Small metal workshops that build canopies, gates and greenhouses need arcs in steel tube, often a few at a time and far from a powered machine. They need a hand-driven three-roll bender that stands at the edge of a workbench. One person lifts it on and off the bench, fixes it down and works it alone. The hand levers may swing out over the bench's edge.

The same machine must take square tube, rectangular tube and round pipe, and change between them without being taken apart. Arcs come in batches, so a setting that has been found must hold while the tube is rolled and come back for the next tube. The workshop is dusty, with grinding grit and mill scale. Wearing parts should be replaceable from ordinary catalogues.

The maker is a small steelwork and machining shop. It has no foundry or press dies, and it assembles by hand.

| Target | Value |
|---|---|
| Yearly volume | 300 |
| Square and rectangular tube, steel of 235 MPa yield | 15 x 15 up to 50 x 50 x 2, and 60 x 40 x 2 laid flat |
| Round pipe, same steel | 3/4 inch (EN 10255, 26.9 mm) as delivered; 32 x 2 after a change of tooling |
| Tightest arc, tube up to 20 mm high | 350 mm outside diameter |
| Contacts on round pipe | in one plane within 0.5 mm under load |
| Frame and press at the largest sections | no permanent set |
| Hand force | at most 200 N a hand |
| Setting | holds while rolling; returns for the next tube |
| Length along the tube, hand levers aside | at most 400 mm |
| Mass | at most 25 kg |

## Design

## What the tube asks for

Three contacts bend the tube: two lower rollers and one pressed down between them. With lower shafts L apart, full yielding takes F = 4 x yield x plastic modulus / L.

- 50 x 50 x 2 tube has a plastic modulus of about 6.66 cm³. At L = 241.3 mm, F = 4 x 235 x 6660 / 241.3 = 26 kN.
- 32 x 2 pipe has (32³ - 28³)/6 = 1803 mm³, so F = 7 kN.

I size the press and the inner rollers for 26 kN, and the pipe rollers for 7 kN.

## Span, drive and two lanes

| Choice | Options | What settles it |
|---|---|---|
| Lower shaft spacing | 190.5, **241.3** or 292.1 mm (chains of 44, 52 or 60 links) | 190.5 needs 32.9 kN, above the 31.4 kN static rating of four size 205 flange units. 292.1 makes the body 413 mm long. |
| Drive between lower shafts | **chain** or three gears | Equal gears need 120.65 mm pitch diameter. Solid and 15 mm wide, three weigh 4 kg; chain and sprockets weigh 1 kg. |
| Round pipe | swap rollers inside the frame, or **a second set overhung in front** | Swapping means drawing the shafts. The overhung set is always ready, but it tilts the carrier. |
| Screw lead | **5 mm** or 10 mm on 22 mm diameter | 10 mm gives a 9.3° lead angle. Friction of 0.10 holds only 5.9°, so it would run back. |

Nearby chain lengths would also serve. 52 links leave the flange units a factor of 1.2 with the tube centred, 1.1 with 50 mm tube at the lane's side, and the length 38 mm in hand.

The lower rollers are both driven, the same way and at the same speed. The pressed roller idles, so the chain never has to follow a moving shaft.

The lower axes lie 61 mm above the bench, which leaves the flange units' lowest corners 0.7 mm clear of it.

## A frame that holds the press force

Two 5 mm S355 plates stand 82 mm apart. An 80 x 40 channel bridges their tops, with shims to take up the channel's rolled width. Its four M8 bolts carry 6.5 kN each, or 6500 / (8 x 5) = 163 MPa of bearing pressure on the plates.

Tie rods through spacer tubes, and two stays, hold the plates lower down. The stays are cut away to their axis in the middle. A bend 300 mm across, measured under load, then clears them by about 1 mm.

The carrier's tongues run in a window in each plate, with 0.5 mm of play along the tube. Bolted guide plates hold it sideways, with 0.3 mm each way. It travels 102 mm. At the top, the inner rollers stand 61 mm apart. Guide rings pushed against the plates leave 62 mm for the tube.

## Screw, nut and the stop for repeats

The screw is Tr22 x 5. Its lead angle is atan(5 / (π x 19.5)) = 4.7°, so it holds at friction of 0.08 or more.

The nut has 5.7 full turns: 26 000 / (5.7 x 153 mm²) = 30 MPa on the flanks. That is high for steel on steel, so the thread must stay greased. The thrust pushes the nut up against the bridge, and its welds only keep it in place.

A clamped stop nut on the screw lands on the bridge at the same depth each time.

The screw's foot presses through a self-aligning thrust bearing rated 37.5 kN, 1.4 times the load. Its seat floats 1 mm all round in a greased well.

## The shaft that pays for the front lane

The pipe groove lies 67.5 mm beyond the middle of the front centre bearing. 7000 x 67.5 = 473 N m, which gives 308 MPa on the 25 mm seat. The shaft turns under this load, so fatigue governs. It is 42CrMo4, induction hardened from under the inner roller to the nose, with 1 mm radii at the shoulders and rounded keyway floors.

The same load puts 7000 x 144.5 / 77 = 13 kN on the front bearing, which is rated 25 kN.

The two bearing seats are bored from opposite sides. An offset of 0.2 mm over 77 mm is 9 minutes of arc, more than rigid roller bearings accept. Self-aligning barrel roller bearings avoid line boring.

## How the pieces are made at 300 a year

| Pieces | Material | Process | What it asks of the shape |
|---|---|---|---|
| Side and guide plates, retaining washer | S355 | laser cut | holes wider than the sheet is thick; play on cut guides |
| Bridge; shims | S355; S235 | channel sawn and jig drilled; shims laser cut | stock section |
| Lead nut | C45 | turned, threaded, preheated and welded | welds away from the thread |
| Lead screw, screw foot | 42CrMo4 | turned | run-out for the threading tool |
| Stop nut, T-bar; clamp plug | C45; brass | turned | relief at the T-bar's shoulders |
| Carrier cap, cheeks | S355 | milled, welded, then cheeks bored | round pocket corners |
| Lower shafts; centre shaft | C45; 42CrMo4 | turned, keyways end-milled, centre shaft hardened | round-ended keyways |
| Rollers | C45 | turned, hardened, ground; keyed ones broached | through keyways |
| Guide rings | C45 | turned, cross-tapped | none special |
| Spacers; stays | S235; C45 | cut from tube; turned and milled | equal lengths between the plates |
| Crank hub, pin, grip; arm | S235; S355 | turned or cut from tube; laser cut and bent; hub and pin welded to the arm | room for the weld |
| Chain cover, guard back; guard spacers | S235 | 1.5 mm sheet, laser cut and bent; cut from tube | two parallel bends in each sheet, holes clear of them |

## Bought parts

These are four UCF205 flange units, two 20205 barrel roller bearings, one 53204 thrust bearing with its U204 seat, 08B chain, two 14-tooth sprockets, ball knobs, keys, fasteners, and two M8 U-bolts for the bench. The full crank torque pulls the chain with only 35 / 0.0285 = 1.2 kN. The flange units are sealed against grit. The centre bearings are open, packed with grease and covered by the guide plates on their outer sides only. Grit can reach their inner sides and the bare, greased screw, so both must get covers. The centre bearings' rating and swivel need checking when ordering.

## Putting it together

1. Weld the lead nut into the bridge, the cheeks to the cap, and the crank.
2. Hang the carrier on the screw in the bridge; fit the centre shaft and its bearings.
3. Bolt the flange units to the plates. Enter the lower shafts, with their rollers and rings, in the rear plate.
4. Add stays, shims and the bridge with its carrier, then the front plate, spacers and tie rods. Square and tighten.
5. Fit the guide plates and check that the carrier slides. Fit the T-bar.
6. Fit the sprockets and their screws, then the guard's back, whose openings pass over them, and the chain. The flange units shift on their bolts to set the chain's slack. Close the chain cover, then fit the crank and the pipe rollers.

## Check against the brief

| Target | Verdict |
|---|---|
| 300 a year | Not shown: there are no dies or castings of our own, but the hours for each machine must be worked out |
| Square and rectangular tube | Met for room: 62 mm wide, 61 mm high |
| Round pipe | Met for room, but not for load until the centre shaft is thicker: the fitted grooves take 3/4 inch, up to 27.3 mm. For 32 mm, three rollers with 32.6 mm grooves come in the box, and are changed without drawing the shafts |
| 350 mm arc | Met: at 300 mm under load, 20 mm tube leaves the press about 11 mm of travel, and springback in small tube is a few per cent |
| Contacts in one plane | Missed: sideways play lets the top groove move 0.6 mm, and the carrier tilts an estimated 2° at 7 kN. The side plates must be stiffened along their windows and the guides made adjustable, to sizes worked out for 0.5 mm at 7 kN; this costs mass |
| No permanent set | Not shown: the plates are estimated to start yielding at the window's edge only slightly above the 7 kN pipe load. Their stiffening must be sized for this too, and the frame and press worked out at 26 kN, then tested |
| Hand force | Not shown: the T-bar needs 186 N a hand at an assumed friction of 0.17, and the crank 20 / 0.175 = 114 N at an assumed 20 N m. Both torques must be measured; if the screw needs over 71 N m, the bar must be longer, and if the crank needs over 35 N m, its arm must be |
| Setting | Holds at friction of 0.08 or more; accuracy of return to be tested |
| Length | Met: 362 mm |
| Wearing parts from catalogues | Met for bearings, chain and sprockets. Missed for rollers, lead screw and welded nut: a catalogue nut must be bolted in, and the buyer must be asked whether we may supply the rest as spares |
| Mass | Met by estimate as drawn: about 20.7 kg. All the changes listed at the end must fit into the 4.3 kg left; to be weighed with them |

At the largest tube the screw needs 47 N m with friction of 0.10 and 66 N m with 0.17. A centred T-bar 230 mm long would take 185 to 260 N a hand. The bar is therefore 330 mm long: each hand works 177 mm from the screw, and needs 66 / (2 x 0.177) = 186 N at worst. Slid fully out, the bar gives a 330 mm lever, which the instructions allow to one hand only. Two hands of 200 N there would put 132 N m on the screw, twice the most that the largest tube needs, and could overload the press. On a well-greased screw the centred bar can do so too: at friction of 0.10, 200 N a hand presses with 26 x 71 / 47 = 39 kN. The force rises so far only if the tube resists it, so the instructions must rule out tube that needs more than 26 kN. The friction is assumed, so the torque must be measured on the first greased screw.

Other trade-offs:

- The centre shaft's fatigue margin under the pipe load is estimated at only 1.05. The first shaft should be sectioned to see that the hard skin follows the keyway floors. A break would free a loaded pipe beside the user, so the shaft must be thicker, with larger bearings and cheeks, wider windows for them, and a larger centre roller; its size has to be worked out for the usual margin of 1.5.
- A bare chain can draw in fingers, so two bent sheets enclose it and both sprockets. They are fixed to the tie rods, which run 60 mm further back to hold them, and cost 1.2 kg in all. The flange units' hubs close the openings in the back sheet to about 4 mm. The chain has no tensioner.
- There are no feet. Loose, the machine tips when the grip is pushed down with about 203 N x 35 / 167 = 43 N, as its weight acts 35 mm in front of the rear plate's outer face. It must be fixed down. Two M8 U-bolts come in the box for this; one goes round each lower spacer and through the bench.
- The largest tubes, in steel stronger than 235 MPa, need more force than the press is sized for.

The model doesn't yet have the stiffer side plates, the adjustable guides, the thicker centre shaft with the larger parts round it, the grit covers or the bolted lead nut. All of them must be made before release.

design.py (build123d, millimetres) builds the pieces and their assembly, and ends with product, the parts list, where each made piece names the folder of its shop programs. Part 1 of 2:

FILE: design.py
"""Hand-driven three-roll tube bender: a screw presses the centre roller, a crank and a chain turn the lower pair."""
import math

from build123d import *


# Frame
SHEET, GAP = 5, 82  # side plates, and the room between them
INSIDE, OUTSIDE = GAP / 2, GAP / 2 + SHEET
BASE = 356  # long enough for a web beside the outer bolt holes
KNEE, TOP, HEIGHT = 82, 75, 250
WINDOW, WINDOW_LOW, WINDOW_HIGH, WINDOW_R = 53, 26, 212, 2.5
SHAFT_HOLE = 43  # the lower rollers pass through it
CHANNEL, LEG, WALL = 80, 40, 6  # of bridge and carrier cap; the rolled bridge's taper and R6 roots are given room but left out
SHIM = (GAP - CHANNEL) / 2  # rolled channel is up to 2 off in width: shims of 0 to 2 make it up to the spacers' length
BRIDGE_BOLT_X, BRIDGE_BOLT_Z, BRIDGE_HOLE = 26.5, 231, 27
SPACER_D, SPACER_BORE, TIE_L = 20, 10, 140
STAY_M, STAY_THREAD, STAY_CHAMFER = 8, 15, 0.8
STAY_FLAT, STAY_R = 50, 5  # the inner stays are cut away to their axis, and clear the smallest bend, 300 across
LANE = 62
CLEAR = {6: 6.6, 8: 9, 10: 10.5}  # holes for screws
PITCH = {5: 0.8, 6: 1, 8: 1.25, 10: 1.5}
BREAK = 0.5  # chamfer on turned edges

# Chain drive: 08B-1 chain on two equal sprockets; its slack is set by shifting the flange units on their bolts
CHAIN_PITCH, CHAIN_ROLLER, LINKS, TEETH = 12.7, 8.51, 52, 14
PCD = CHAIN_PITCH / math.sin(math.pi / TEETH)
SPROCKET_OD, SPROCKET_T, SPROCKET_HUB, SPROCKET_L = 61.8, 7.2, 41, 28
SPAN = (LINKS - TEETH) / 2 * CHAIN_PITCH  # between the lower shafts
LOWER_Z = 61
CHAIN_Y = 106.5
SPROCKET_BACK = CHAIN_Y + SPROCKET_T / 2
SPROCKET_SCREW_Y = CHAIN_Y - SPROCKET_L / 2

# Square flange unit, to the sizes of UCF205
FLANGE, FLANGE_BOLTS, FLANGE_HOLE, FLANGE_T, FLANGE_HUB, FLANGE_MIDDLE = 95, 70, 12, 14, 27, 16
FLANGE_TILT = 30
INSERT_D, INSERT_L, INSERT_Z = 33.7, 34.1, FLANGE_MIDDLE - 14.3  # its inner ring
GRUB_Z, GRUBS = 30.8, (120, 240)  # grub screws of its inner ring
BORE, BEARING_D = 25, 52  # also of the centre bearings

# Shafts and keys, DIN 6885 A
STUB, SLIP, TIGHT = 20, 0.02, 0.015  # shaft ends; under size for a sliding fit; grip of a roller bearing on its k6 seat, at most
SHOULDER_Y, NOSE_Y, SHOULDER_R = 83, 121, 1  # the pipe rollers' seat
NOSE_M, NOSE_TAP, NOSE_DRILL = 10, 20, 26  # tapped hole in the front end
KEY_L, KEYWAY_R = 25, 0.5
KEYS = {BORE: (8, 7, 4, 3.3), STUB: (6, 6, 3.5, 2.8)}  # shaft: width, height, depth in the shaft, in the hub
NOSE_KEY_Y, SPROCKET_KEY_Y, CRANK_KEY_Y = 97.5, 95.5, 126
SPARE_KEY_Y = 64  # open keyway of the centre shaft, unused with these rollers
DRIVEN_TAIL_Y, CENTRE_TAIL_Y = 113, 61
CENTRE_SEAT, CENTRE_GRIP = 31, 0.04  # the centre roller's press fit, and the shoulders for the bearings, which have the same radius at their roots
CENTRE_HARD, CENTRE_SKIN = (20, 93), 2  # where the pipe roller bends it, the centre shaft is induction hardened, also in its radii and keyways
KEYWAY_FLOOR_R = {BORE: KEYWAY_R, STUB: 0.2}  # round the floors of its keyways; the smaller clears the key's chamfer
LOWER_TURN, CENTRE_TURN = 90 + 2 * 360 / TEETH, 125  # where the keys point

# Rollers
BARREL_D, CENTRE_L = 40, LANE - 1
BARREL_L = 2 * (OUTSIDE + INSERT_Z) - 1  # a lower roller is keyed, and lies between the inner rings of its flange units
GROOVE_Y, GROOVE_W, GROOVE_D = 34, 2, 37
RING_D, RING_W, RING_PLAY = 50, (GAP - LANE) / 2, 0.1
RING_Y = (10, -20)  # the guide rings are slid to suit the tube
PIPE_D, PIPE_L, PIPE_WAIST = 52, 41, 32
PIPE_GROOVE_R, PIPE_GROOVE_Z, PIPE_SCREW_Z = 13.7, 23, 5  # the groove takes 3/4 inch pipe to EN 10255, up to 27.3 across
WIDE_GROOVE_R, WIDE_WAIST = 16.3, 34  # of the rollers for 32 mm pipe, up to 32.6 across
PIPE_MOUTH = SHOULDER_R + 0.2  # the bore's chamfer clears the shaft's radius
RETAINER_D, RETAINER_T = 37, 4

# Carrier
CENTRE_Z, SIDE_PLAY = 136, 0.3
BEARING_W, BEARING_CORNER, BEARING_Y = 15, 1, LANE / 2  # two barrel roller bearings 20205, static rating 25 kN each, packed with grease and kept in by the guide plates
RACE_D, INNER_RIB, BARREL_ROLLER_L = 46.4, 33.3, 9  # their rollers swivel in a spherical race, and follow the seats' offset and the shaft's bending
CHEEK_W, CHEEK_H, CHEEK_T = CHANNEL - 2 * WALL - 0.4, 68, 14
CHEEK_IN = OUTSIDE + SIDE_PLAY - CHEEK_T
CAP_L = GAP - 2 * SIDE_PLAY
CHEEK_BODY = CAP_L / 2 - CHEEK_IN
CAP_Z = CENTRE_Z + CHEEK_H / 2 + WALL
TONGUE_W, TONGUE_H, TONGUE_R = WINDOW - 0.5, 14, 3  # two tongues a cheek run in the window
PAD_L, PAD_T, PAD_R, PAD_BORE = 48, 18, 7, 24  # between the cheeks the cap is left thick, and counterbored for a socket
WELL_D, WELL_T, WELL_FLOOR = 44, 7, 2.5  # a well in the cap holds the thrust bearing and its grease, and lets its seat float
GUIDE_W, GUIDE_H, GUIDE_T, GUIDE_HOLE = 66, 68, 6, 35  # the hole clears the bearing's inner ring
STUD_X, STUD_Z, STUD_L = 36, 53, 40

# Lead screw Tr22 x 5, greased; its heights count from the shoulder that presses on the foot
THREAD_D, LEAD, ROOT_D, NUT_BORE, NUT_ROOT_D = 22, 5, 16.5, 17, 22.5
SCREW_TIP, NUT_TIP, FLANK = 1.9, 1.7, 15  # width of each groove's floor; half the thread angle
THREAD_L, NECK_D, NECK_TOP = 162, 16.3, 171
THREAD_CHAMFER, NUT_MOUTH = (THREAD_D - NECK_D) / 2, 23  # threads are chamfered to below their roots, and leave no feather edge
HEAD_D, HEAD_CHAMFER, SCREW_TOP = 25, 1.5, 198
PILOT_M, PILOT_L, PILOT_THREAD, PILOT_CHAMFER = 10, 33.5, 12, 1  # a nut on its end clamps the foot, and its washer lifts the carrier
THRUST_BORE, THRUST_D, THRUST_H, THRUST_BALL = 20, 40, 17, 7.94  # self-aligning thrust bearing 53204, static rating 37.5 kN
THRUST_RING, THRUST_BALL_Z = 4.8, THRUST_H - 7
SEAT_BORE, SEAT_D, SEAT_T, SEAT_R, SEAT_CENTRE = 30, 42, 5, 36, THRUST_H + 18  # its ball seat U204 lets the carrier tilt under the overhung pipe roller
THRUST_Z = CAP_Z - WELL_T
FOOT_D, FOOT_T, FOOT_PLAY = 32, 5, 0.5  # backs the thrust bearing, and stops the rise at the lead nut
FOOT_L, FOOT_STEM, FOOT_HOLE = FOOT_T + THRUST_H + WELL_FLOOR + FOOT_PLAY, 15, 16.5  # the stem hangs free in the cap's hole
SCREW_Z, SCREW_TURN = THRUST_Z + THRUST_H + FOOT_T, 58
NUT_W, NUT_L, NUT_H = 32, 66, 32  # a C45 block from leg to leg of the bridge, welded only along the lower edges of its ends, away from thread and bolts
NUT_SLANT = 15  # its ends lean clear of the channel's roots
SPIGOT_D, SPIGOT_H = BRIDGE_HOLE - 0.2, 5  # centres it in the bridge
NUT_Z = HEIGHT - WALL + SPIGOT_H - NUT_H
RISE, FALL = NUT_Z - SCREW_Z, CENTRE_Z - CHEEK_H / 2 - WINDOW_LOW
NUT_TURN = SCREW_TURN + 180 + 360 * RISE / LEAD  # where its thread starts
STOP_D, STOP_H, STOP_AT = 40, 15, 29 * LEAD
PLUG_D, PLUG_T = 6.5, 3  # brass plug between clamp screw and thread
BAR_D, BAR_L, BAR_HOLE, BAR_AT = 14, 330, 14.2, 185
BAR_M, BAR_END, BAR_RELIEF_D, BAR_RELIEF = 10, 14, 7.7, 3
KNOB_D, KNOB_H, KNOB_DEPTH = 28, 26, 15

# Crank
HUB_D, HUB_L = 32, 33
HUB_Y = SPROCKET_BACK + 1
ARM_W, ARM_TAIL, ARM_CORNER, ARM_DROOP = 40, 20, 2, 12
ARM_BEND_X, ARM_SLANT, ARM_ANGLE, ARM_R = 35, 32, 25, 5  # the arm steps away from the chain
ARM_OFFSET = ARM_SLANT * math.sin(math.radians(ARM_ANGLE))
CRANK_R, ARM_L = 175, 191
GRIP_D, GRIP_BORE, GRIP_L, GRIP_PLAY = 20, 13, 100, 0.5  # a tube that turns on its pin
PIN_D, PIN_HOLE, PIN_TAIL, PIN_END = 12.7, 12.9, 4, 3  # half-inch bar, welded behind the arm
CLIP_GROOVE, CLIP_D, CLIP_T = 10, 20, 1.2  # E-clip DIN 6799
CLIP_Z, CLIP_SLOT = GRIP_L + 2 * GRIP_PLAY, CLIP_T + 0.05
PIN_START, PIN_TOP = -SHEET - PIN_TAIL, CLIP_Z + CLIP_SLOT + PIN_END

# Chain guard: two bent sheets, held on the rear ends of the tie rods
ROD_L = 200
GUARD_T, GUARD_R, GUARD_PLAY = 1.5, 1.5, 0.5  # sheet, inside of its bends, and room between the two
GUARD_Y = OUTSIDE + FLANGE_T + 14.8  # behind the tie nuts, with a plain nut on each
GUARD_L, GUARD_H, GUARD_Z = 326, 100, 51.5  # outside of the cover, and its middle
GUARD_ROOM, GUARD_SPACER_D = 42, 16
GUARD_DEPTH = GUARD_ROOM + 2 * GUARD_T
GUARD_OPENING, GUARD_CRANK = 66, 36  # the first passes over the sprockets, and the flange units' hubs close it; the crank's hub turns in the second

S235, S355, C45, ALLOY, BRASS = "mild steel S235", "structural steel S355", "steel C45", "alloy steel 42CrMo4", "brass C360"
PRESS_FORCE, PIPE_FORCE = 26000, 7000  # newtons, to bend 50 x 50 x 2 tube, and 32 x 2 pipe in rollers to suit
ROLL_TORQUE, CRANK_TORQUE = 20, 35  # newton metres, to roll that tube, and from a hand's 200 N

UP, DOWN = (Align.CENTER, Align.CENTER, Align.MIN), (Align.CENTER, Align.CENTER, Align.MAX)
FRONT, REAR = Rot(90, 0, 0), Rot(0, 0, 180) * Rot(90, 0, 0)  # a piece's z points out of that side, its y up


def radial(angle, radius, z):
    """A place on a round piece, with z pointing away from the axis."""
    return Pos(0, 0, z) * Rot(0, 0, angle) * Pos(radius, 0, 0) * Rot(0, 90, 0)


def flange_bolts(*corners):
    """Bolts of both flange units on a plate. Corners: 0 upper, 1 outer, 2 lower, 3 inner."""
    arms = [Vector(FLANGE_BOLTS / 2, FLANGE_BOLTS / 2).rotate(Axis.Z, FLANGE_TILT + 90 * k) for k in corners]
    return [(side * (SPAN / 2 - arm.X), LOWER_Z + arm.Y) for side in (-1, 1) for arm in arms]


SHORT_BOLTS, TIE_BOLTS, STAY_BOLTS = flange_bolts(0, 1), flange_bolts(2), flange_bolts(3)
BRIDGE_BOLTS = [(-BRIDGE_BOLT_X, BRIDGE_BOLT_Z), (BRIDGE_BOLT_X, BRIDGE_BOLT_Z)]
STUDS = [(i * STUD_X / 2, j * STUD_Z / 2) for i, j in ((1, 1), (-1, 1), (-1, -1), (1, -1))]


def sleeve(outside, bore, length, start=0):
    """A turned ring that rises from z = start, with its edges broken."""
    with BuildPart() as ring:
        with Locations((0, 0, start)):
            Cylinder(outside / 2, length, align=UP)
        Hole(bore / 2)
        chamfer(ring.edges().filter_by(GeomType.CIRCLE), BREAK)
    return ring.part


def hub_keyway(shaft):
    width, _, _, depth = KEYS[shaft]
    with BuildPart(mode=Mode.PRIVATE) as slot:
        with BuildSketch():
            RectangleRounded(shaft / 2 + depth, width, KEYWAY_R, align=(Align.MIN, Align.CENTER))
        extrude(amount=GAP, both=True)
    return slot.part


def shaft_keyway(shaft, z, floor_r=0):
    width, height, depth, _ = KEYS[shaft]
    with BuildPart(mode=Mode.PRIVATE) as slot:
        with BuildSketch(Plane(radial(0, shaft / 2 - depth, z))):
            SlotOverall(KEY_L, width)
        extrude(amount=height)
        if floor_r:
            fillet(slot.faces().sort_by(Axis.X)[0].edges(), floor_r)
    return slot.part


def side_hole(d, angle, z):
    return radial(angle, 0, z) * Cylinder(d / 2, GAP / 2, align=UP, mode=Mode.PRIVATE)


def thread_groove(floor, mouth, tip, length):
    """The turns of a right-hand trapezoidal groove, from the radius of its floor to that of its mouth."""
    half = tip / 2 + abs(mouth - floor) * math.tan(math.radians(FLANK))
    with BuildPart(mode=Mode.PRIVATE) as turn:
        with BuildSketch(Plane.XZ):
            Polygon((floor, -tip / 2), (mouth, -half), (mouth, half), (floor, tip / 2), align=None)
        sweep(path=Edge.make_helix(LEAD, LEAD, floor), is_frenet=True)
    return [Pos(0, 0, k * LEAD) * turn.part for k in range(-1, math.ceil(length / LEAD) + 1)]


def threaded(blank, length, angle=0):
    """The blank as a nut for the lead screw, countersunk on both faces."""
    with BuildPart() as nut:
        add(blank)
        with Locations(Pos(0, 0, length), Rot(180, 0, 0)):
            CounterSinkHole(NUT_BORE / 2, NUT_MOUTH / 2, counter_sink_angle=120)
        for turn in thread_groove(NUT_ROOT_D / 2, NUT_BORE / 2 - 0.5, NUT_TIP, length):
            add(Rot(0, 0, angle) * turn, mode=Mode.SUBTRACT)
    return nut.part


# ---- Frame

def make_side_plate():
    with BuildPart() as plate:
        with BuildSketch() as flat:
            Polygon((-BASE / 2, 0), (BASE / 2, 0), (BASE / 2, KNEE), (TOP / 2, HEIGHT), (-TOP / 2, HEIGHT), (-BASE / 2, KNEE), align=None)
            fillet(flat.vertices().group_by(Axis.Y)[1], 20)
            fillet(flat.vertices().group_by(Axis.Y)[0] + flat.vertices().group_by(Axis.Y)[-1], 1)
            with Locations((0, (WINDOW_LOW + WINDOW_HIGH) / 2)):
                RectangleRounded(WINDOW, WINDOW_HIGH - WINDOW_LOW, WINDOW_R, mode=Mode.SUBTRACT)
        extrude(amount=SHEET)
        with Locations((-SPAN / 2, LOWER_Z), (SPAN / 2, LOWER_Z)):
            Hole(SHAFT_HOLE / 2)
        with Locations(SHORT_BOLTS):
            Hole(CLEAR[10] / 2)
        with Locations(TIE_BOLTS + STAY_BOLTS + BRIDGE_BOLTS):
            Hole(CLEAR[8] / 2)
    return plate.part


def make_bridge():
    with BuildPart() as bridge:
        Box(TOP, CHANNEL, LEG, align=UP)
        with Locations((0, 0, WALL)):
            Box(TOP, CHANNEL - 2 * WALL, LEG, align=UP, mode=Mode.SUBTRACT)
        Hole(BRIDGE_HOLE / 2)
        with Locations([Pos(x, 0, HEIGHT - z) * FRONT for x, z in BRIDGE_BOLTS]):
            Hole(CLEAR[8] / 2)
    return bridge.part


def make_bridge_shim():
    with BuildPart() as shim:
        with BuildSketch():
            with Locations((0, HEIGHT - LEG / 2)):
                RectangleRounded(TOP, LEG, 1)
        extrude(amount=SHIM)
        with Locations(BRIDGE_BOLTS):
            Hole(CLEAR[8] / 2)
    return shim.part


def make_spacer():
    return sleeve(SPACER_D, SPACER_BORE, GAP)


def make_stay():
    with BuildPart() as stay:
        Cylinder(STAY_M / 2, TIE_L)
        chamfer(stay.edges().filter_by(GeomType.CIRCLE), STAY_CHAMFER)
        Cylinder(SPACER_D / 2, GAP)
        chamfer(stay.edges().filter_by(GeomType.CIRCLE).group_by(SortBy.RADIUS)[-1], BREAK)
        with BuildSketch(Plane.XZ):
            RectangleRounded(SPACER_D, STAY_FLAT, STAY_R, align=(Align.MIN, Align.CENTER))
        extrude(amount=SPACER_D, both=True, mode=Mode.SUBTRACT)
    return stay.part


# ---- Press

def make_lead_screw():
    with BuildPart() as screw:
        Cylinder(THREAD_D / 2, THREAD_L, align=UP)
        chamfer(screw.edges().filter_by(GeomType.CIRCLE), THREAD_CHAMFER)
        for turn in thread_groove(ROOT_D / 2, THREAD_D / 2 + 0.5, SCREW_TIP, THREAD_L):
            add(turn, mode=Mode.SUBTRACT)
        with BuildSketch(Plane.XZ):
            neck, head = NECK_D / 2, HEAD_D / 2
            Polygon((0, THREAD_L), (neck, THREAD_L), (neck, NECK_TOP), (head, NECK_TOP + head - neck), (head, SCREW_TOP - HEAD_CHAMFER),
                    (head - HEAD_CHAMFER, SCREW_TOP), (0, SCREW_TOP), align=None)
            pilot = (PILOT_M - SLIP) / 2
            Polygon((0, -PILOT_L), (pilot - PILOT_CHAMFER, -PILOT_L), (pilot, PILOT_CHAMFER - PILOT_L), (pilot, 0), (0, 0), align=None)
        revolve(axis=Axis.Z)
        with Locations(radial(0, 0, BAR_AT)):
            Hole(BAR_HOLE / 2)
    return screw.part


def make_screw_foot():
    with BuildPart() as foot:
        for d, length in ((FOOT_STEM, FOOT_L), (THRUST_BORE - SLIP, FOOT_T + THRUST_RING), (FOOT_D, FOOT_T)):
            Cylinder(d / 2, length, align=UP)
        Hole(PILOT_M / 2)
        chamfer([face.outer_wire().edge() for face in foot.faces().filter_by(Plane.XY)] + foot.edges().filter_by(GeomType.CIRCLE).group_by(SortBy.RADIUS)[0], BREAK)
    return foot.part


def make_lead_nut():
    with BuildPart() as nut:
        with BuildSketch(Plane.YZ):
            Trapezoid(NUT_L, NUT_H - SPIGOT_H, 90 - NUT_SLANT, align=(Align.CENTER, Align.MIN))
        extrude(amount=NUT_W / 2, both=True)
        Cylinder(SPIGOT_D / 2, NUT_H, align=UP)
        chamfer(nut.edges().sort_by(Axis.Z)[-1], BREAK)
    return threaded(nut.part, NUT_H, NUT_TURN)


def make_stop_nut():
    with BuildPart() as nut:
        add(sleeve(STOP_D, NUT_BORE, STOP_H))
        add(side_hole(8, -90, STOP_H / 2), mode=Mode.SUBTRACT)
    return threaded(nut.part, STOP_H)


def make_clamp_plug():
    with BuildPart() as plug:
        Cylinder(PLUG_D / 2, PLUG_T, align=UP)
    return plug.part


def make_t_bar():
    with BuildPart() as bar:
        with BuildSketch(Plane.XZ):
            shoulder, end = BAR_L / 2, BAR_L / 2 + BAR_END
            Polygon((0, 0), (BAR_D / 2, 0), (BAR_D / 2, shoulder), (BAR_RELIEF_D / 2, shoulder), (BAR_RELIEF_D / 2, shoulder + BAR_RELIEF),
                    (BAR_M / 2, shoulder + BAR_RELIEF), (BAR_M / 2, end - 1), (BAR_M / 2 - 1, end), (0, end), align=None)
        revolve(axis=Axis.Z)
        mirror(about=Plane.XY)
    return bar.part


def make_carrier_cap():
    with BuildPart() as cap:
        Box(CAP_L, CHANNEL, LEG, align=UP)
        Cylinder(WELL_D / 2, WELL_T, align=UP, mode=Mode.SUBTRACT)
        with Locations((0, 0, PAD_T)):
            Box(CAP_L, CHANNEL - 2 * WALL, LEG, align=UP, mode=Mode.SUBTRACT)
            CounterBoreHole(FOOT_HOLE / 2, PAD_BORE / 2, PAD_T - WELL_T - WELL_FLOOR)
        with BuildSketch(Plane.XY.offset(WALL)):  # a pocket for each cheek
            with GridLocations(CAP_L, 0, 2, 1):
                RectangleRounded(CAP_L - PAD_L, CHANNEL - 2 * WALL, PAD_R)
        extrude(amount=PAD_T, mode=Mode.SUBTRACT)
    return cap.part


def make_cheek():
    with BuildPart() as cheek:
        Box(CHEEK_W, CHEEK_H, CHEEK_BODY, align=UP)
        with BuildSketch():
            RectangleRounded(TONGUE_W, CHEEK_H, TONGUE_R)
            Rectangle(CHEEK_W, CHEEK_H - 2 * TONGUE_H, mode=Mode.SUBTRACT)
        extrude(amount=CHEEK_T)
        Hole(BEARING_D / 2)  # H7 seat of a bearing 20205, bored after welding
        with Locations(STUDS):
            Hole(6 / 2)
    return cheek.part


def make_guide_plate():
    with BuildPart() as plate:
        with BuildSketch():
            RectangleRounded(GUIDE_W, GUIDE_H, 1)
        extrude(amount=GUIDE_T)
        Hole(GUIDE_HOLE / 2)
        with Locations(STUDS):
            Hole(CLEAR[6] / 2)
    return plate.part


# ---- Shafts: z = 0 is the machine's middle, +z the front, and the keyways face +x

NOSE = (STUB - SLIP, SHOULDER_Y, NOSE_Y)
CRANK_STEPS = [(STUB - SLIP, -HUB_Y - HUB_L + 2, -HUB_Y), (BORE - SLIP, -HUB_Y, SHOULDER_Y), NOSE]  # diameter, from, to
DRIVEN_STEPS = [(BORE - SLIP, -DRIVEN_TAIL_Y, SHOULDER_Y), NOSE]

CENTRE_STEPS = [(BORE + TIGHT, -CENTRE_TAIL_Y, -BEARING_Y), (CENTRE_SEAT + CENTRE_GRIP, -BEARING_Y, BEARING_Y), (BORE + TIGHT, BEARING_Y, SHOULDER_Y), NOSE]
DRIVEN_KEYS = [(STUB, NOSE_KEY_Y), (BORE, 0), (BORE, -SPROCKET_KEY_Y)]  # shaft diameter, middle
CRANK_KEYS = DRIVEN_KEYS + [(STUB, -CRANK_KEY_Y)]
CENTRE_KEYS = [(STUB, NOSE_KEY_Y), (BORE, SPARE_KEY_Y)]


def stepped_shaft(steps, keyways):
    with BuildPart() as shaft:
        for d, low, high in steps:
            with Locations((0, 0, low)):
                Cylinder(d / 2, high - low, align=UP)
        chamfer([face.outer_wire().edge() for face in shaft.faces().filter_by(Plane.XY)], BREAK)
        fillet(shaft.faces().filter_by(Plane.XY).sort_by(Axis.Z)[-2].inner_wires().edges(), SHOULDER_R)
        with Locations((0, 0, NOSE_Y)):
            Hole(NOSE_M / 2, NOSE_TAP)
            Hole((NOSE_M - PITCH[NOSE_M]) / 2, NOSE_DRILL)
        for keyway in keyways:
            add(shaft_keyway(*keyway), mode=Mode.SUBTRACT)
    return shaft.part


def make_crank_shaft():
    return stepped_shaft(CRANK_STEPS, CRANK_KEYS)


def make_driven_shaft():
    return stepped_shaft(DRIVEN_STEPS, DRIVEN_KEYS)


def make_centre_shaft():
    with BuildPart() as shaft:
        add(stepped_shaft(CENTRE_STEPS, [(d, z, KEYWAY_FLOOR_R[d]) for d, z in CENTRE_KEYS]))
        shoulders = shaft.faces().filter_by(Plane.XY).filter_by_position(Axis.Z, -BEARING_Y - BREAK, BEARING_Y + BREAK)
        fillet([face.inner_wires().edge() for face in shoulders], SHOULDER_R)
    return shaft.part


# ---- Rollers

def make_lower_roller():
    with BuildPart() as roller:
        add(sleeve(BARREL_D - RING_PLAY, BORE, BARREL_L, -BARREL_L / 2))
        with BuildSketch(Plane.XZ):
            with Locations((GROOVE_D / 2, -GROOVE_Y), (GROOVE_D / 2, GROOVE_Y)):
                Rectangle(BARREL_D - GROOVE_D, GROOVE_W, align=(Align.MIN, Align.CENTER))
        revolve(axis=Axis.Z, mode=Mode.SUBTRACT)
        add(hub_keyway(BORE), mode=Mode.SUBTRACT)
    return roller.part

def make_guide_ring():
    with BuildPart() as ring:
        add(sleeve(RING_D, BARREL_D, RING_W, -RING_W / 2))
        add(side_hole(5, 90, 0), mode=Mode.SUBTRACT)
    return ring.part


def make_centre_roller():
    return sleeve(BARREL_D, CENTRE_SEAT, CENTRE_L, -CENTRE_L / 2)


def make_pipe_roller(groove_r=PIPE_GROOVE_R, waist=PIPE_WAIST):
    with BuildPart() as roller:
        add(sleeve(PIPE_D, STUB, PIPE_L))
        with Locations(Rot(180, 0, 0)):
            CounterSinkHole(STUB / 2, STUB / 2 + PIPE_MOUTH, counter_sink_angle=90)
        with Locations((0, 0, PIPE_GROOVE_Z)):
            Torus(waist / 2 + groove_r, groove_r, mode=Mode.SUBTRACT)
        add([hub_keyway(STUB), side_hole(5, 0, PIPE_SCREW_Z)], mode=Mode.SUBTRACT)
    return roller.part


def make_wide_pipe_roller():
    """For 32 mm pipe. Three come in the box, so the assembly doesn't show them."""
    return make_pipe_roller(WIDE_GROOVE_R, WIDE_WAIST)


def make_retaining_washer():
    return washer(CLEAR[NOSE_M], RETAINER_D, RETAINER_T)


# ---- Crank

def make_crank_hub():
    with BuildPart() as hub:
        add(sleeve(HUB_D, STUB, HUB_L))
        add([hub_keyway(STUB), side_hole(6, -90, CRANK_KEY_Y - HUB_Y)], mode=Mode.SUBTRACT)
    return hub.part


def make_crank_arm():
    with BuildPart() as arm:
        with BuildSketch(Plane.XZ):
            with BuildLine():
                knee = ARM_BEND_X + ARM_SLANT * math.cos(math.radians(ARM_ANGLE))
                middle = [(-ARM_TAIL, 0), (ARM_BEND_X, 0), (knee, ARM_OFFSET), (ARM_L, ARM_OFFSET)]
                FilletPolyline([(x, z + SHEET / 2) for x, z in middle], radius=ARM_R + SHEET / 2)
            trace(line_width=SHEET)
        extrude(amount=ARM_W / 2, both=True)
        fillet(arm.edges().filter_by(Axis.Z).group_by(Axis.X)[0] + arm.edges().filter_by(Axis.Z).group_by(Axis.X)[-1], ARM_CORNER)
        with Locations((CRANK_R, 0)):
            Hole(PIN_HOLE / 2)
    return arm.part


def make_grip_pin():
    with BuildPart() as pin:
        with Locations((0, 0, PIN_START)):
            Cylinder(PIN_D / 2, PIN_TOP - PIN_START, align=UP)
        chamfer(pin.edges().filter_by(GeomType.CIRCLE), BREAK)
        with BuildSketch(Plane.XZ):
            with Locations((CLIP_GROOVE / 2, CLIP_Z)):
                Rectangle(PIN_D, CLIP_SLOT, align=Align.MIN)
        revolve(axis=Axis.Z, mode=Mode.SUBTRACT)
    return pin.part


def make_crank_grip():
    return sleeve(GRIP_D, GRIP_BORE, GRIP_L)


# ---Chain guard

def folded_sheet(span, width, depth):
    """Guard sheet bent to a U, with its floor on z = 0 and a flange at each end of its span."""
    with BuildPart() as sheet:
        with BuildSketch(Plane.XZ):
            with Locations((0, depth)):
                RectangleRounded(span, 2 * depth, GUARD_R + GUARD_T)
                RectangleRounded(span - 2 * GUARD_T, 2 * (depth - GUARD_T), GUARD_R, mode=Mode.SUBTRACT)
                Rectangle(span, depth, align=(Align.CENTER, Align.MIN), mode=Mode.SUBTRACT)
        extrude(amount=width / 2, both=True)
    return sheet.part


def make_guard_back():
    with BuildPart() as back:
        add(folded_sheet(GUARD_L - 2 * GUARD_PLAY, GUARD_H - 2 * (GUARD_T + GUARD_PLAY), GUARD_T + GUARD_ROOM - GUARD_PLAY))
        with Locations((-SPAN / 2, LOWER_Z - GUARD_Z), (SPAN / 2, LOWER_Z - GUARD_Z)):
            Hole(GUARD_OPENING / 2)
        with Locations([(x, z - GUARD_Z) for x, z in TIE_BOLTS]):
            Hole(CLEAR[8] / 2)
    return back.part


def make_chain_cover():
    with BuildPart() as cover:
        add(Rot(0, 0, 90) * folded_sheet(GUARD_H, GUARD_L, GUARD_DEPTH))
        with Locations((-SPAN / 2, LOWER_Z - GUARD_Z)):
            Hole(GUARD_CRANK / 2)
        with Locations([(x, z - GUARD_Z) for x, z in TIE_BOLTS]):
            Hole(CLEAR[8] / 2)
    return cover.part


def make_guard_spacer():
    return sleeve(GUARD_SPACER_D, SPACER_BORE, GUARD_ROOM)


# ---- Bought parts, to their catalogue sizes

HEXAGON = {6: (10, 4, 5.2), 8: (13, 5.3, 6.8), 10: (16, 6.4, 8.4)}  # across flats, height of head, of nut
WASHERS = {6: (6.4, 12, 1.6), 10: (10.5, 20, 2)}
SPRING_WASHERS = {8: (8.1, 14.8, 2), 10: (10.2, 18.1, 2.2)}


def hexagon(flats, height):
    with BuildPart() as head:
        Cylinder(0.58 * flats, height, align=UP)
        chamfer(head.edges().filter_by(GeomType.CIRCLE), 0.07 * flats)
        with BuildSketch():
            RegularPolygon(flats / 2, 6, major_radius=False)
        extrude(amount=height, mode=Mode.INTERSECT)
    return head.part


def make_stud(m, length):
    with BuildPart() as stud:
        Cylinder(m / 2, length, align=DOWN)
        chamfer(stud.edges().sort_by(Axis.Z)[0], 0.6)
    return stud.part


def make_bolt(m, length):
    return hexagon(*HEXAGON[m][:2]) + make_stud(m, length)


def make_nut(m, thin=False):
    return hexagon(HEXAGON[m][0], m / 2 if thin else HEXAGON[m][2]) - Cylinder(m / 2, 3 * m)


def make_flange_nut():  # M8; its teeth are left out
    with BuildPart() as nut:
        add(hexagon(13, 8))
        Cylinder(17.9 / 2, 1.2, align=UP)
        with Locations((0, 0, 1.2)):
            Cone(17.9 / 2, 13 / 2, 1.1, align=UP)
        Hole(8 / 2)
    return nut.part


def make_socket_screw(m, length, head_d=0, head_h=0):
    with BuildPart() as screw:
        add(make_stud(m, length))
        if head_d:
            Cylinder(head_d / 2, head_h, align=UP)
            chamfer(screw.edges().sort_by(Axis.Z)[-1], 0.7)
        with BuildSketch(Plane.XY.offset(head_h)):
            RegularPolygon(m * (0.375 if head_d else 0.25), 6, major_radius=False)
        extrude(amount=-m / 2, mode=Mode.SUBTRACT)
    return screw.part


def washer(bore, outside, thickness):
    with BuildPart() as ring:
        Cylinder(outside / 2, thickness, align=UP)
        Hole(bore / 2)
    return ring.part


def make_spring_washer(m):
    bore, outside, thickness = SPRING_WASHERS[m]
    return washer(bore, outside, thickness) - Location((outside / 2, 0, thickness / 2), (30, 0, 0)) * Box(bore, 0.5, bore)


def make_clip():
    return washer(CLIP_GROOVE, CLIP_D, CLIP_T) - Pos(CLIP_D / 2, 0) * Box(CLIP_D, 0.86 * CLIP_GROOVE, CLIP_D)


def make_key(shaft):
    width, height, _, _ = KEYS[shaft]
    with BuildPart() as key:
        with BuildSketch():
            SlotOverall(KEY_L, width)
        extrude(amount=height)
        chamfer(key.faces().filter_by(Plane.XY).edges(), 0.3)
    return key.part


def make_centre_inner_ring():  # its rollers and cage are drawn as one with it
    with BuildPart() as ring:
        Sphere(RACE_D / 2 - 0.05)
        Cylinder(RACE_D, BARREL_ROLLER_L, mode=Mode.INTERSECT)
        Cylinder(INNER_RIB / 2, BEARING_W)
        Hole(BORE / 2)
        chamfer(ring.edges().filter_by(GeomType.CIRCLE).group_by(SortBy.RADIUS)[0], BEARING_CORNER)
    return Pos(0, 0, BEARING_W / 2) * ring.part


def make_centre_outer_ring():
    with BuildPart() as ring:
        Cylinder(BEARING_D / 2, BEARING_W)
        Sphere(RACE_D / 2, mode=Mode.SUBTRACT)
    return Pos(0, 0, BEARING_W / 2) * ring.part


def thrust_washer(bore, start, end):
    groove = Pos(0, 0, THRUST_BALL_Z + math.copysign(0.14, THRUST_BALL_Z - start)) * Torus((THRUST_BORE + THRUST_D) / 4, 0.52 * THRUST_BALL)
    return Pos(0, 0, start) * washer(bore, THRUST_D, end - start) - groove


def make_thrust_shaft_washer():
    return thrust_washer(THRUST_BORE, THRUST_H - THRUST_RING, THRUST_H)


def make_thrust_housing_washer():
    return thrust_washer(THRUST_BORE + 2, THRUST_H - 14.7, 2 * THRUST_BALL_Z - THRUST_H + THRUST_RING) & Pos(0, 0, SEAT_CENTRE) * Sphere(SEAT_R)


def make_thrust_seat():
    return washer(SEAT_BORE, SEAT_D, SEAT_T) - Pos(0, 0, SEAT_CENTRE) * Sphere(SEAT_R)


def make_thrust_balls():
    race = (THRUST_BORE + THRUST_D) / 4
    with BuildPart() as balls:
        Cylinder(race + 4.6, 2.8)  # the cage
        Hole(race - 4.6)
        with PolarLocations(race, 10):
            Sphere(THRUST_BALL / 2)
    return Pos(0, 0, THRUST_BALL_Z) * balls.part


def make_knob():  # its brass insert isn't drawn apart
    with BuildPart() as knob:
        with Locations((0, 0, KNOB_H - KNOB_D / 2)):
            Sphere(KNOB_D / 2)
        split(bisect_by=Plane.XY)
        Cylinder(BAR_M / 2, KNOB_DEPTH, align=UP, mode=Mode.SUBTRACT)
    return knob.part


def make_flange_housing():
    with BuildPart() as housing:
        with BuildSketch():
            RectangleRounded(FLANGE, FLANGE, (FLANGE - FLANGE_BOLTS) / 2)
        extrude(amount=FLANGE_T)
        fillet(housing.edges().group_by(Axis.Z)[-1], 1.5)
        with BuildSketch(Plane.XY.offset(FLANGE_T)):  # a pocket between each two bolt pads
            with PolarLocations(0, 4):
                Polygon((25, -8), (44, -26), (44, 26), (25, 8), align=None)
        extrude(amount=-4, mode=Mode.SUBTRACT)
        Cone(32, 30, FLANGE_HUB, align=UP)
        fillet(housing.edges().sort_by(Axis.Z)[-1], 1)
        with Locations(radial(0, 0, 21.5)):  # the grease nipple
            Cylinder(3.5, 36, align=UP)
            Cylinder(2.2, 40, align=UP)
        with Locations((0, 0, FLANGE_MIDDLE)):
            Sphere(BEARING_D / 2 + 0.05, mode=Mode.SUBTRACT)  # the insert swivels in this seat
        Cylinder(38, 4, align=UP, mode=Mode.SUBTRACT)  # the back is hollow
        with GridLocations(FLANGE_BOLTS, FLANGE_BOLTS, 2, 2):
            Hole(FLANGE_HOLE / 2)
    return housing.part


def make_flange_outer_ring():
    with BuildPart() as ring:
        Sphere(BEARING_D / 2)
        Cylinder(BEARING_D, 17, mode=Mode.INTERSECT)
        Hole(INSERT_D / 2 + 0.05)
        with Locations((0, 0, -8.5), (0, 0, 8.5)):
            Cylinder(22.3, 2.4, mode=Mode.SUBTRACT)  # the seals lie a little deep
    return Pos(0, 0, FLANGE_MIDDLE) * ring.part


def make_flange_inner_ring():
    with BuildPart() as ring:
        add(sleeve(INSERT_D, BORE, INSERT_L, INSERT_Z))
        add([side_hole(6, angle, GRUB_Z) for angle in GRUBS], mode=Mode.SUBTRACT)
    return ring.part


def make_sprocket():
    seat, lean = 0.505 * CHAIN_ROLLER, 70 - 45 / TEETH  # a roller's seat, and half the angle that it spans
    with BuildPart() as sprocket:
        Cylinder(SPROCKET_OD / 2, SPROCKET_T)
        chamfer(sprocket.edges().filter_by(GeomType.CIRCLE), 1.6)
        with BuildSketch(mode=Mode.PRIVATE) as gap:
            with BuildLine():
                arc = CenterArc((PCD / 2, 0), seat, 180 - lean, 2 * lean)
                Polyline(arc @ 1, arc @ 1 + (arc % 1) * 6, arc @ 0 - (arc % 0) * 6, arc @ 0)
            make_face()
        with BuildSketch():
            with PolarLocations(0, TEETH):
                add(gap.sketch)
        extrude(amount=SPROCKET_T, both=True, mode=Mode.SUBTRACT)
        Cylinder(SPROCKET_HUB / 2, SPROCKET_L - SPROCKET_T / 2, align=UP)
        Hole(BORE / 2)
        add([hub_keyway(BORE), side_hole(6, 0, SPROCKET_L / 2), side_hole(6, 90, SPROCKET_L / 2)], mode=Mode.SUBTRACT)
    return sprocket.part


def link_places():
    """The middle of each link, clockwise from the top of the left sprocket."""
    run = [Vector(k * CHAIN_PITCH, PCD / 2) for k in range((LINKS - TEETH) // 2)]
    wrap = [Vector(SPAN, 0) + Vector(0, PCD / 2).rotate(Axis.Z, -k * 360 / TEETH) for k in range(TEETH // 2)]
    pins = run + wrap + [Vector(SPAN, 0) - pin for pin in run + wrap]
    return [Location((p + q) / 2, math.degrees(math.atan2(q.Y - p.Y, q.X - p.X))) for p, q in zip(pins, pins[1:] + pins[:1])]


def chain_link(inside, outside, pin_d, pin_l):
    with BuildPart() as link:
        with BuildSketch(Plane.XY.offset(inside / 2)):
            SlotCenterToCenter(CHAIN_PITCH, 11.8)
            with Locations((0, 11), (0, -11)):
                Circle(CHAIN_PITCH / 2, mode=Mode.SUBTRACT)
        extrude(amount=(outside - inside) / 2)
        mirror(about=Plane.XY)
        with GridLocations(CHAIN_PITCH, 0, 2, 1):
            Cylinder(pin_d / 2, pin_l)
    return link.part


def make_chain():
    inner = chain_link(7.75, 11.3, CHAIN_ROLLER, 11.3) - GridLocations(CHAIN_PITCH, 0, 2, 1) * Cylinder(2.27, 17)
    outer = chain_link(11.4, 14.5, 4.45, 17)
    return Compound([place * (outer if k % 2 else inner).solid() for k, place in enumerate(link_places())])


def copies(name, *numbers):
    return [f"{name}-{n}" for n in numbers]


def put(names, way, travel, **more):
    return {"put": names, "from": way, "travel": travel, **more}


def thread(m, start, end):
    return {"male": False, "d": m, "pitch": PITCH[m], "from": list(start), "to": list(end)}


def side_thread(m, angle, z, bore, outside):
    return thread(m, radial(angle, outside / 2, z).position, radial(angle, bore / 2, z).position)


if __name__ == "__main__":
    def out(distance):
        return Pos(0, 0, distance)

    def on_both_sides(points, distance):
        return [Pos(x, 0, z) * side * out(distance) for side in (FRONT, REAR) for x, z in points]

    def key_place(shaft, z):
        return radial(0, shaft / 2 - KEYS[shaft][2], z)

    def key_top(shaft):
        return shaft / 2 - KEYS[shaft][2] + KEYS[shaft][1]

    FLIP = Rot(180, 0, 0)
    left, right = lower = [Pos(x, 0, LOWER_Z) * FRONT * Rot(0, 0, LOWER_TURN) for x in (-SPAN / 2, SPAN / 2)]
    centre = Pos(0, 0, CENTRE_Z) * FRONT * Rot(0, 0, CENTRE_TURN)
    shafts = [left, right, centre]
    units = [side * Pos(x, LOWER_Z, OUTSIDE) * Rot(0, 0, turn) for side in (FRONT, REAR) for x, turn in ((-SPAN / 2, FLANGE_TILT), (SPAN / 2, 180 - FLANGE_TILT))]
    cheeks, bearings = on_both_sides([(0, CENTRE_Z)], CHEEK_IN), on_both_sides([(0, CENTRE_Z)], BEARING_Y)
    studs = [cheek * Pos(x, y, CHEEK_T + GUIDE_T) for cheek in cheeks for x, y in STUDS]
    short_bolts, bridge_bolts = on_both_sides(SHORT_BOLTS, OUTSIDE + FLANGE_T), on_both_sides(BRIDGE_BOLTS, OUTSIDE)
    bridge_nuts = [place * FLIP * out(SHEET + SHIM + WALL) for place in bridge_bolts]
    tie_ends = on_both_sides(TIE_BOLTS, GUARD_Y - HEXAGON[8][2])[2:]  # behind the rear tie nuts
    cover_washers = on_both_sides(TIE_BOLTS, GUARD_Y + GUARD_DEPTH)[2:]
    stays = [Pos(x, 0, z) * FRONT * Rot(0, 0, 90 + math.copysign(FLANGE_TILT, x)) for x, z in STAY_BOLTS]  # their flats face the bend
    screw = out(SCREW_Z) * Rot(0, 0, SCREW_TURN)
    foot = screw * FLIP
    stop_nut = screw * out(STOP_AT) * Rot(0, 0, 180)
    clamp = stop_nut * radial(-90, THREAD_D / 2, STOP_H / 2)
    bar = screw * radial(0, 0, BAR_AT)
    knobs = [bar * out(BAR_L / 2), bar * FLIP * out(BAR_L / 2)]
    arm = Pos(-SPAN / 2, HUB_Y + HUB_L, LOWER_Z) * REAR * Rot(0, 0, 180 + ARM_DROOP)
    grip = arm * Pos(CRANK_R, 0, ARM_OFFSET + SHEET)
    hub = left * FLIP * out(HUB_Y)
    inner_rings = [shaft * side * out(OUTSIDE) for shaft, side in ((left, Pos()), (right, Pos()), (right, FLIP), (left, FLIP))]
    grub_screws = [ring * radial(angle, (BORE - SLIP) / 2 + 5, GRUB_Z) for ring in inner_rings for angle in GRUBS]
    retainer = centre * out(SHOULDER_Y + PIPE_L)
    pipe_screws = [shaft * radial(0, key_top(STUB) + 10, SHOULDER_Y + PIPE_SCREW_Z) for shaft in shafts]
    ring_screws = [shaft * radial(90, (BARREL_D - RING_PLAY) / 2 + 5, -y) for shaft in lower for y in RING_Y]
    key_screws = [shaft * radial(0, key_top(BORE) + 5, -SPROCKET_SCREW_Y) for shaft in lower]
    set_screws = [shaft * radial(90, (BORE - SLIP) / 2 + 6, -SPROCKET_SCREW_Y) for shaft in lower]
    set_screws.append(left * radial(90, (STUB - SLIP) / 2 + 6, -CRANK_KEY_Y))

    def many(piece, places):
        return [place * piece for place in places]

    assembly = Compound(children=[
        *many(make_side_plate(), on_both_sides([(0, 0)], INSIDE)),  # Side plate
        out(HEIGHT) * FLIP * make_bridge(),  # Bridge-1
        *many(make_bridge_shim(), on_both_sides([(0, 0)], CHANNEL / 2)),  # Bridge shim
        *many(make_spacer(), [Pos(x, INSIDE, z) * FRONT for x, z in TIE_BOLTS]),  # Spacer
        *many(make_stay(), stays),  # Stay
        out(NUT_Z) * make_lead_nut(),  # Lead nut-1
        screw * make_lead_screw(),  # Lead screw-1
        stop_nut * make_stop_nut(),  # Stop nut-1
        clamp * make_clamp_plug(),  # Clamp plug-1
        clamp * out(PLUG_T + 10) * make_socket_screw(8, 10, 13, 8),  # Clamp screw-1

        bar * make_t_bar(),  # T-bar-1
        *many(make_knob(), knobs),  # Ball knob
        foot * make_screw_foot(),  # Screw foot-1
        foot * out(FOOT_L + WASHERS[10][2]) * make_nut(PILOT_M, thin=True),  # Foot nut-1
        out(THRUST_Z) * make_thrust_seat(),  # Thrust seat-1
        out(THRUST_Z) * make_thrust_housing_washer(),  # Thrust housing washer-1
        out(THRUST_Z) * make_thrust_balls(),  # Thrust balls-1
        out(THRUST_Z) * make_thrust_shaft_washer(),  # Thrust shaft washer-1
        out(CAP_Z) * Rot(0, 0, 90) * FLIP * make_carrier_cap(),  # Carrier cap-1
        *many(make_cheek(), cheeks),  # Cheek
        *many(make_guide_plate(), [cheek * out(CHEEK_T) for cheek in cheeks]),  # Guide plate
        *many(make_centre_outer_ring(), bearings),  # Centre bearing outer ring
        *many(make_centre_inner_ring(), bearings),  # Centre bearing inner ring
        *many(make_stud(6, STUD_L), [place * FLIP * out(CHEEK_T + GUIDE_T) for place in studs]),  # Guide stud
        *many(washer(*WASHERS[6]), studs),  # Washer M6
        *many(make_nut(6), [place * out(WASHERS[6][2]) for place in studs]),  # Nut M6
        left * make_crank_shaft(),  # Crank shaft-1
        right * make_driven_shaft(),  # Driven shaft-1
        centre * make_centre_shaft(),  # Centre shaft-1
        *many(make_lower_roller(), lower),  # Lower roller
        *many(make_guide_ring(), [shaft * out(-y) for shaft in lower for y in RING_Y]),  # Guide ring
        centre * make_centre_roller(),  # Centre roller-1
        *many(make_pipe_roller(), [shaft * out(SHOULDER_Y) for shaft in shafts]),  # Pipe roller
        retainer * make_retaining_washer(),  # Retaining washer-1
        retainer * out(RETAINER_T) * make_spring_washer(NOSE_M),  # Spring washer-1
        retainer * out(RETAINER_T + SPRING_WASHERS[NOSE_M][2]) * make_bolt(NOSE_M, 25),  # Retaining bolt-1
        *many(make_key(STUB), [shaft * key_place(STUB, NOSE_KEY_Y) for shaft in shafts] + [left * key_place(STUB, -CRANK_KEY_Y)]),  # Key 6
        *many(make_key(BORE), [shaft * key_place(BORE, z) for shaft in lower for z in (0, -SPROCKET_KEY_Y)]),  # Key 8
        *many(make_socket_screw(5, 10), pipe_screws),  # Pipe roller screw
        *many(make_socket_screw(5, 5), ring_screws),  # Ring screw
        *many(make_socket_screw(6, 5), key_screws),  # Sprocket key screw
        *many(make_socket_screw(6, 6), set_screws),  # Set screw
        *many(make_flange_housing(), units),  # Flange housing
        *many(make_flange_outer_ring(), units),  # Flange outer ring
        *many(make_flange_inner_ring(), inner_rings),  # Flange inner ring
        *many(make_socket_screw(6, 5), grub_screws),  # Flange grub screw
        *many(make_sprocket(), [shaft * out(-CHAIN_Y) for shaft in lower]),  # Sprocket
        Pos(-SPAN / 2, CHAIN_Y, LOWER_Z) * FRONT * make_chain(),  # Chain-1
        hub * make_crank_hub(),  # Crank hub-1
        arm * make_crank_arm(),  # Crank arm-1
        grip * make_grip_pin(),  # Grip pin-1
        grip * out(GRIP_PLAY) * make_crank_grip(),  # Crank grip-1
        grip * out(CLIP_Z) * make_clip(),  # Grip clip-1
        *many(washer(*WASHERS[10]), short_bolts + [foot * out(FOOT_L)]),  # Washer M10
        *many(make_bolt(10, 30), [place * out(WASHERS[10][2]) for place in short_bolts]),  # Flange bolt
        *many(make_nut(10), [place * FLIP * out(FLANGE_T + SHEET) for place in short_bolts]),  # Nut M10
        *many(make_bolt(8, 25), bridge_bolts),  # Bridge bolt
        *many(make_spring_washer(8), bridge_nuts + cover_washers),  # Washer M8
        *many(make_nut(8), [place * out(SPRING_WASHERS[8][2]) for place in bridge_nuts + cover_washers] + tie_ends),  # Nut M8
        *many(make_stud(8, ROD_L), [Pos(x, ROD_L - TIE_L / 2, z) * REAR for x, z in TIE_BOLTS]),  # Tie rod
        *many(make_flange_nut(), on_both_sides(TIE_BOLTS + STAY_BOLTS, OUTSIDE + FLANGE_T)),  # Tie nut
        Pos(0, GUARD_Y, GUARD_Z) * REAR * make_guard_back(),  # Guard back-1
        *many(make_guard_spacer(), [place * out(HEXAGON[8][2] + GUARD_T) for place in tie_ends]),  # Guard spacer
        Pos(0, GUARD_Y + GUARD_DEPTH, GUARD_Z) * FRONT * make_chain_cover(),  # Chain cover-1
    ])

    def made(name, material, finish, **more):
        return {name: {"folder": name.lower().replace(" ", "_").replace("-", "_"), "material": material, "finish": finish, **more}}

    def unit(bought, material, finish, grams, *threads):
        return {"bought": bought, "material": material, "finish": finish, "grams": grams, "threads": list(threads)}

    BLACK, BRIGHT, RACE = "blackened steel", "steel", "bearing steel 100Cr6"
    UCF = "square flange bearing unit with pocketed housing, sealed 205 insert, bore 25, bolts 70 apart"
    THRUST = "self-aligning thrust ball bearing 53204 with seat washer U204, 20 x 42 x 17"
    BARREL = "self-aligning barrel roller bearing 20205, DIN 635-1, 25 x 52 x 15"
    X, Y, Z, LEFT, FORE, BELOW = [1, 0, 0], [0, 1, 0], [0, 0, 1], [-1, 0, 0], [0, -1, 0], [0, 0, -1]
    AXIS = [0, 0, SCREW_Z]

    def way(place):
        return list(place.z_axis.direction)

    def fit(names, place, travel):
        return put(names, way(place), travel)

    def sides(name, count, travel):
        """Steps that put the first half of the copies on from the front, and the second from the rear."""
        return [put(copies(name, *range(1 + k * count // 2, 1 + (k + 1) * count // 2)), side, travel) for k, side in enumerate((FORE, Y))]

    def lower_body(n, shaft, rings):
        return [shaft, *[f"{name}-{n}" for name in ("Lower roller", "Pipe roller", "Pipe roller screw", "Key 6", "Sprocket", "Sprocket key screw", "Set screw")],
                *copies("Flange inner ring", *rings), *[c for k in rings for c in copies("Flange grub screw", 2 * k - 1, 2 * k)],
                *copies("Key 8", 2 * n - 1, 2 * n)]

    def ring_joints(n, shaft, roller):
        """With its screw eased, a guide ring slides between the other ring and the plate."""
        y, other, place = RING_Y[(n - 1) % 2], RING_Y[n % 2], ring_screws[n - 1]
        ends = [math.copysign(INSIDE - RING_W / 2, y) - y, other + math.copysign(RING_W, y) - y]
        return [{"name": f"ring {n}", "type": "slide", "on": shaft, "moves": f"ring {n}", "at": [place.position.X, y, LOWER_Z], "axis": Y, "range": sorted(ends),
                 "after": {f"ring screw {n}": 180}, "holds_by": [f"Ring screw-{n}", roller]},
                {"name": f"ring screw {n}", "type": "screw", "on": f"ring {n}", "moves": f"ring screw {n}", "at": list(place.position), "axis": way(place),
                 "pitch": PITCH[5], "range": [0, 360 * 5 / PITCH[5]], "comes_out": True}]

    def lower_group(n, shaft):
        return {"group": f"shaft {n}", "steps": [
            {"put": [shaft]}, fit([f"Key 8-{2 * n - 1}"], pipe_screws[0], 15), put([f"Lower roller-{n}"], FORE, 175),
            put([f"Guide ring-{2 * n - 1}"], Y, 160), put([f"Guide ring-{2 * n}"], FORE, 115), fit(copies("Ring screw", 2 * n - 1, 2 * n), ring_screws[0], 15)]}

    def plate_group(n, outward, inward):
        """A side plate with its two flange units, on their short bolts."""
        bolts = range(4 * n - 3, 4 * n + 1)
        return {"group": f"plate {n}", "steps": [
            {"put": [f"Side plate-{n}"]}, *[put([f"Flange {part}-{k}" for part in ("housing", "outer ring", "inner ring")], outward, 20) for k in (2 * n - 1, 2 * n)],
            put(copies("Washer M10", *bolts), outward, 20), put(copies("Flange bolt", *bolts), outward, 35), put(copies("Nut M10", *bolts), inward, 12)]}

    product = {
        "name": "Three-roll tube bender",
        "yearly": 300,
        "pieces": {
            **made("Side plate", S355, BLACK), **made("Bridge", S355, BLACK), **made("Bridge shim", S235, BLACK), **made("Spacer", S235, BRIGHT), **made("Stay", C45, BRIGHT),
            **made("Lead nut", C45, BLACK), **made("Lead screw", ALLOY, BRIGHT), **made("Screw foot", ALLOY, BRIGHT), **made("Stop nut", C45, BRIGHT),
            **made("Clamp plug", BRASS, "brass"), **made("T-bar", C45, BRIGHT),
            **made("Carrier cap", S355, BLACK), **made("Cheek", S355, BLACK, threads=[thread(6, (x, y, CHEEK_T), (x, y, 0)) for x, y in STUDS]),
            **made("Guide plate", S355, BLACK),
            **made("Crank shaft", C45, BRIGHT), **made("Driven shaft", C45, BRIGHT), **made("Centre shaft", ALLOY, BRIGHT),
            **made("Lower roller", C45, BRIGHT), **made("Guide ring", C45, BRIGHT), **made("Centre roller", C45, BRIGHT),
            **made("Pipe roller", C45, BRIGHT), **made("Retaining washer", S355, BRIGHT),
            **made("Crank hub", S235, BRIGHT), **made("Crank arm", S355, "dark grey steel"), **made("Grip pin", S235, BRIGHT), **made("Crank grip", S235, BRIGHT),
            **made("Guard back", S235, BLACK), **made("Chain cover", S235, BLACK), **made("Guard spacer", S235, BRIGHT),
            "Flange housing": unit(UCF, "cast iron", "#55644a paint", 640),
            "Flange outer ring": unit(UCF, RACE + " with rubber seals", "blackened steel", 105),
            "Flange inner ring": unit(UCF, RACE, "bright steel", 86, *[side_thread(6, angle, GRUB_Z, BORE, INSERT_D) for angle in GRUBS]),
            "Flange grub screw": {"bought": "ISO4026 M6x5"},
            "Centre bearing outer ring": unit(BARREL, RACE, "ground steel", 58), "Centre bearing inner ring": unit(BARREL, RACE, "ground steel", 76),
            "Thrust seat": unit(THRUST, RACE, "ground steel", 20), "Thrust housing washer": unit(THRUST, RACE, "ground steel", 29),
            "Thrust balls": unit(THRUST, RACE, "bright steel", 21), "Thrust shaft washer": unit(THRUST, RACE, "ground steel", 31),
            "Sprocket": unit(f"sprocket 08B-1, {TEETH} teeth, bore 25, keyway 8", C45, BLACK, 250,
                             *[side_thread(6, angle, SPROCKET_L / 2, BORE, SPROCKET_HUB) for angle in (0, 90)]),
            "Chain": unit(f"roller chain 08B-1, simplex, {LINKS} pitches", "steel", "grey steel", 462),
            "Ball knob": unit("ball knob with brass insert 28 mm, M10, black", "phenolic plastic", "polished black plastic", 24, thread(BAR_M, (0, 0, 0), (0, 0, KNOB_DEPTH))),
            "Key 6": unit("parallel key DIN6885 A 6 x 6 x 25, steel C45", C45, "bright steel", 6.7),
            "Key 8": unit("parallel key DIN6885 A 8 x 7 x 25, steel C45", C45, "bright steel", 10.2),
            "Spring washer": unit("spring lock washer M10, DIN 127 B, 10.2 x 18.1 x 2.2", "spring steel", "zinc steel", 2.5),
            "Washer M8": unit("spring lock washer M8, DIN 127 B, 8.1 x 14.8 x 2", "spring steel", "zinc steel", 1.6),
            "Foot nut": {"bought": f"ISO4035 M{PILOT_M}"}, "Grip clip": {"bought": f"DIN6799 {CLIP_GROOVE}"},
            "Clamp screw": {"bought": "ISO4762 M8x10", "finish": "zinc steel"}, "Guide stud": {"bought": f"ROD M6x{STUD_L} 8.8"},
            "Retaining bolt": {"bought": "ISO4017 M10x25 8.8"}, "Flange bolt": {"bought": "ISO4017 M10x30 8.8", "finish": BLACK},
            "Bridge bolt": {"bought": "ISO4017 M8x25 8.8", "finish": BLACK}, "Tie rod": {"bought": f"ROD M8x{ROD_L} 8.8"},
            "Tie nut": unit("serrated flange nut M8, class 8, zinc plated, DIN 6923", "steel, class 8", "zinc steel", 7.9, thread(8, (0, 0, 0), (0, 0, 8))),
            "Pipe roller screw": {"bought": "ISO4026 M5x10"}, "Ring screw": {"bought": "ISO4026 M5x5"},
            "Sprocket key screw": {"bought": "ISO4026 M6x5"}, "Set screw": {"bought": "ISO4026 M6x6"},
            "Nut M6": {"bought": "ISO4032 M6"}, "Nut M8": {"bought": "ISO4032 M8"}, "Nut M10": {"bought": "ISO4032 M10", "finish": BLACK},
            **{f"Washer M{m}": {"bought": f"ISO7089 M{m}"} for m in WASHERS},
        },
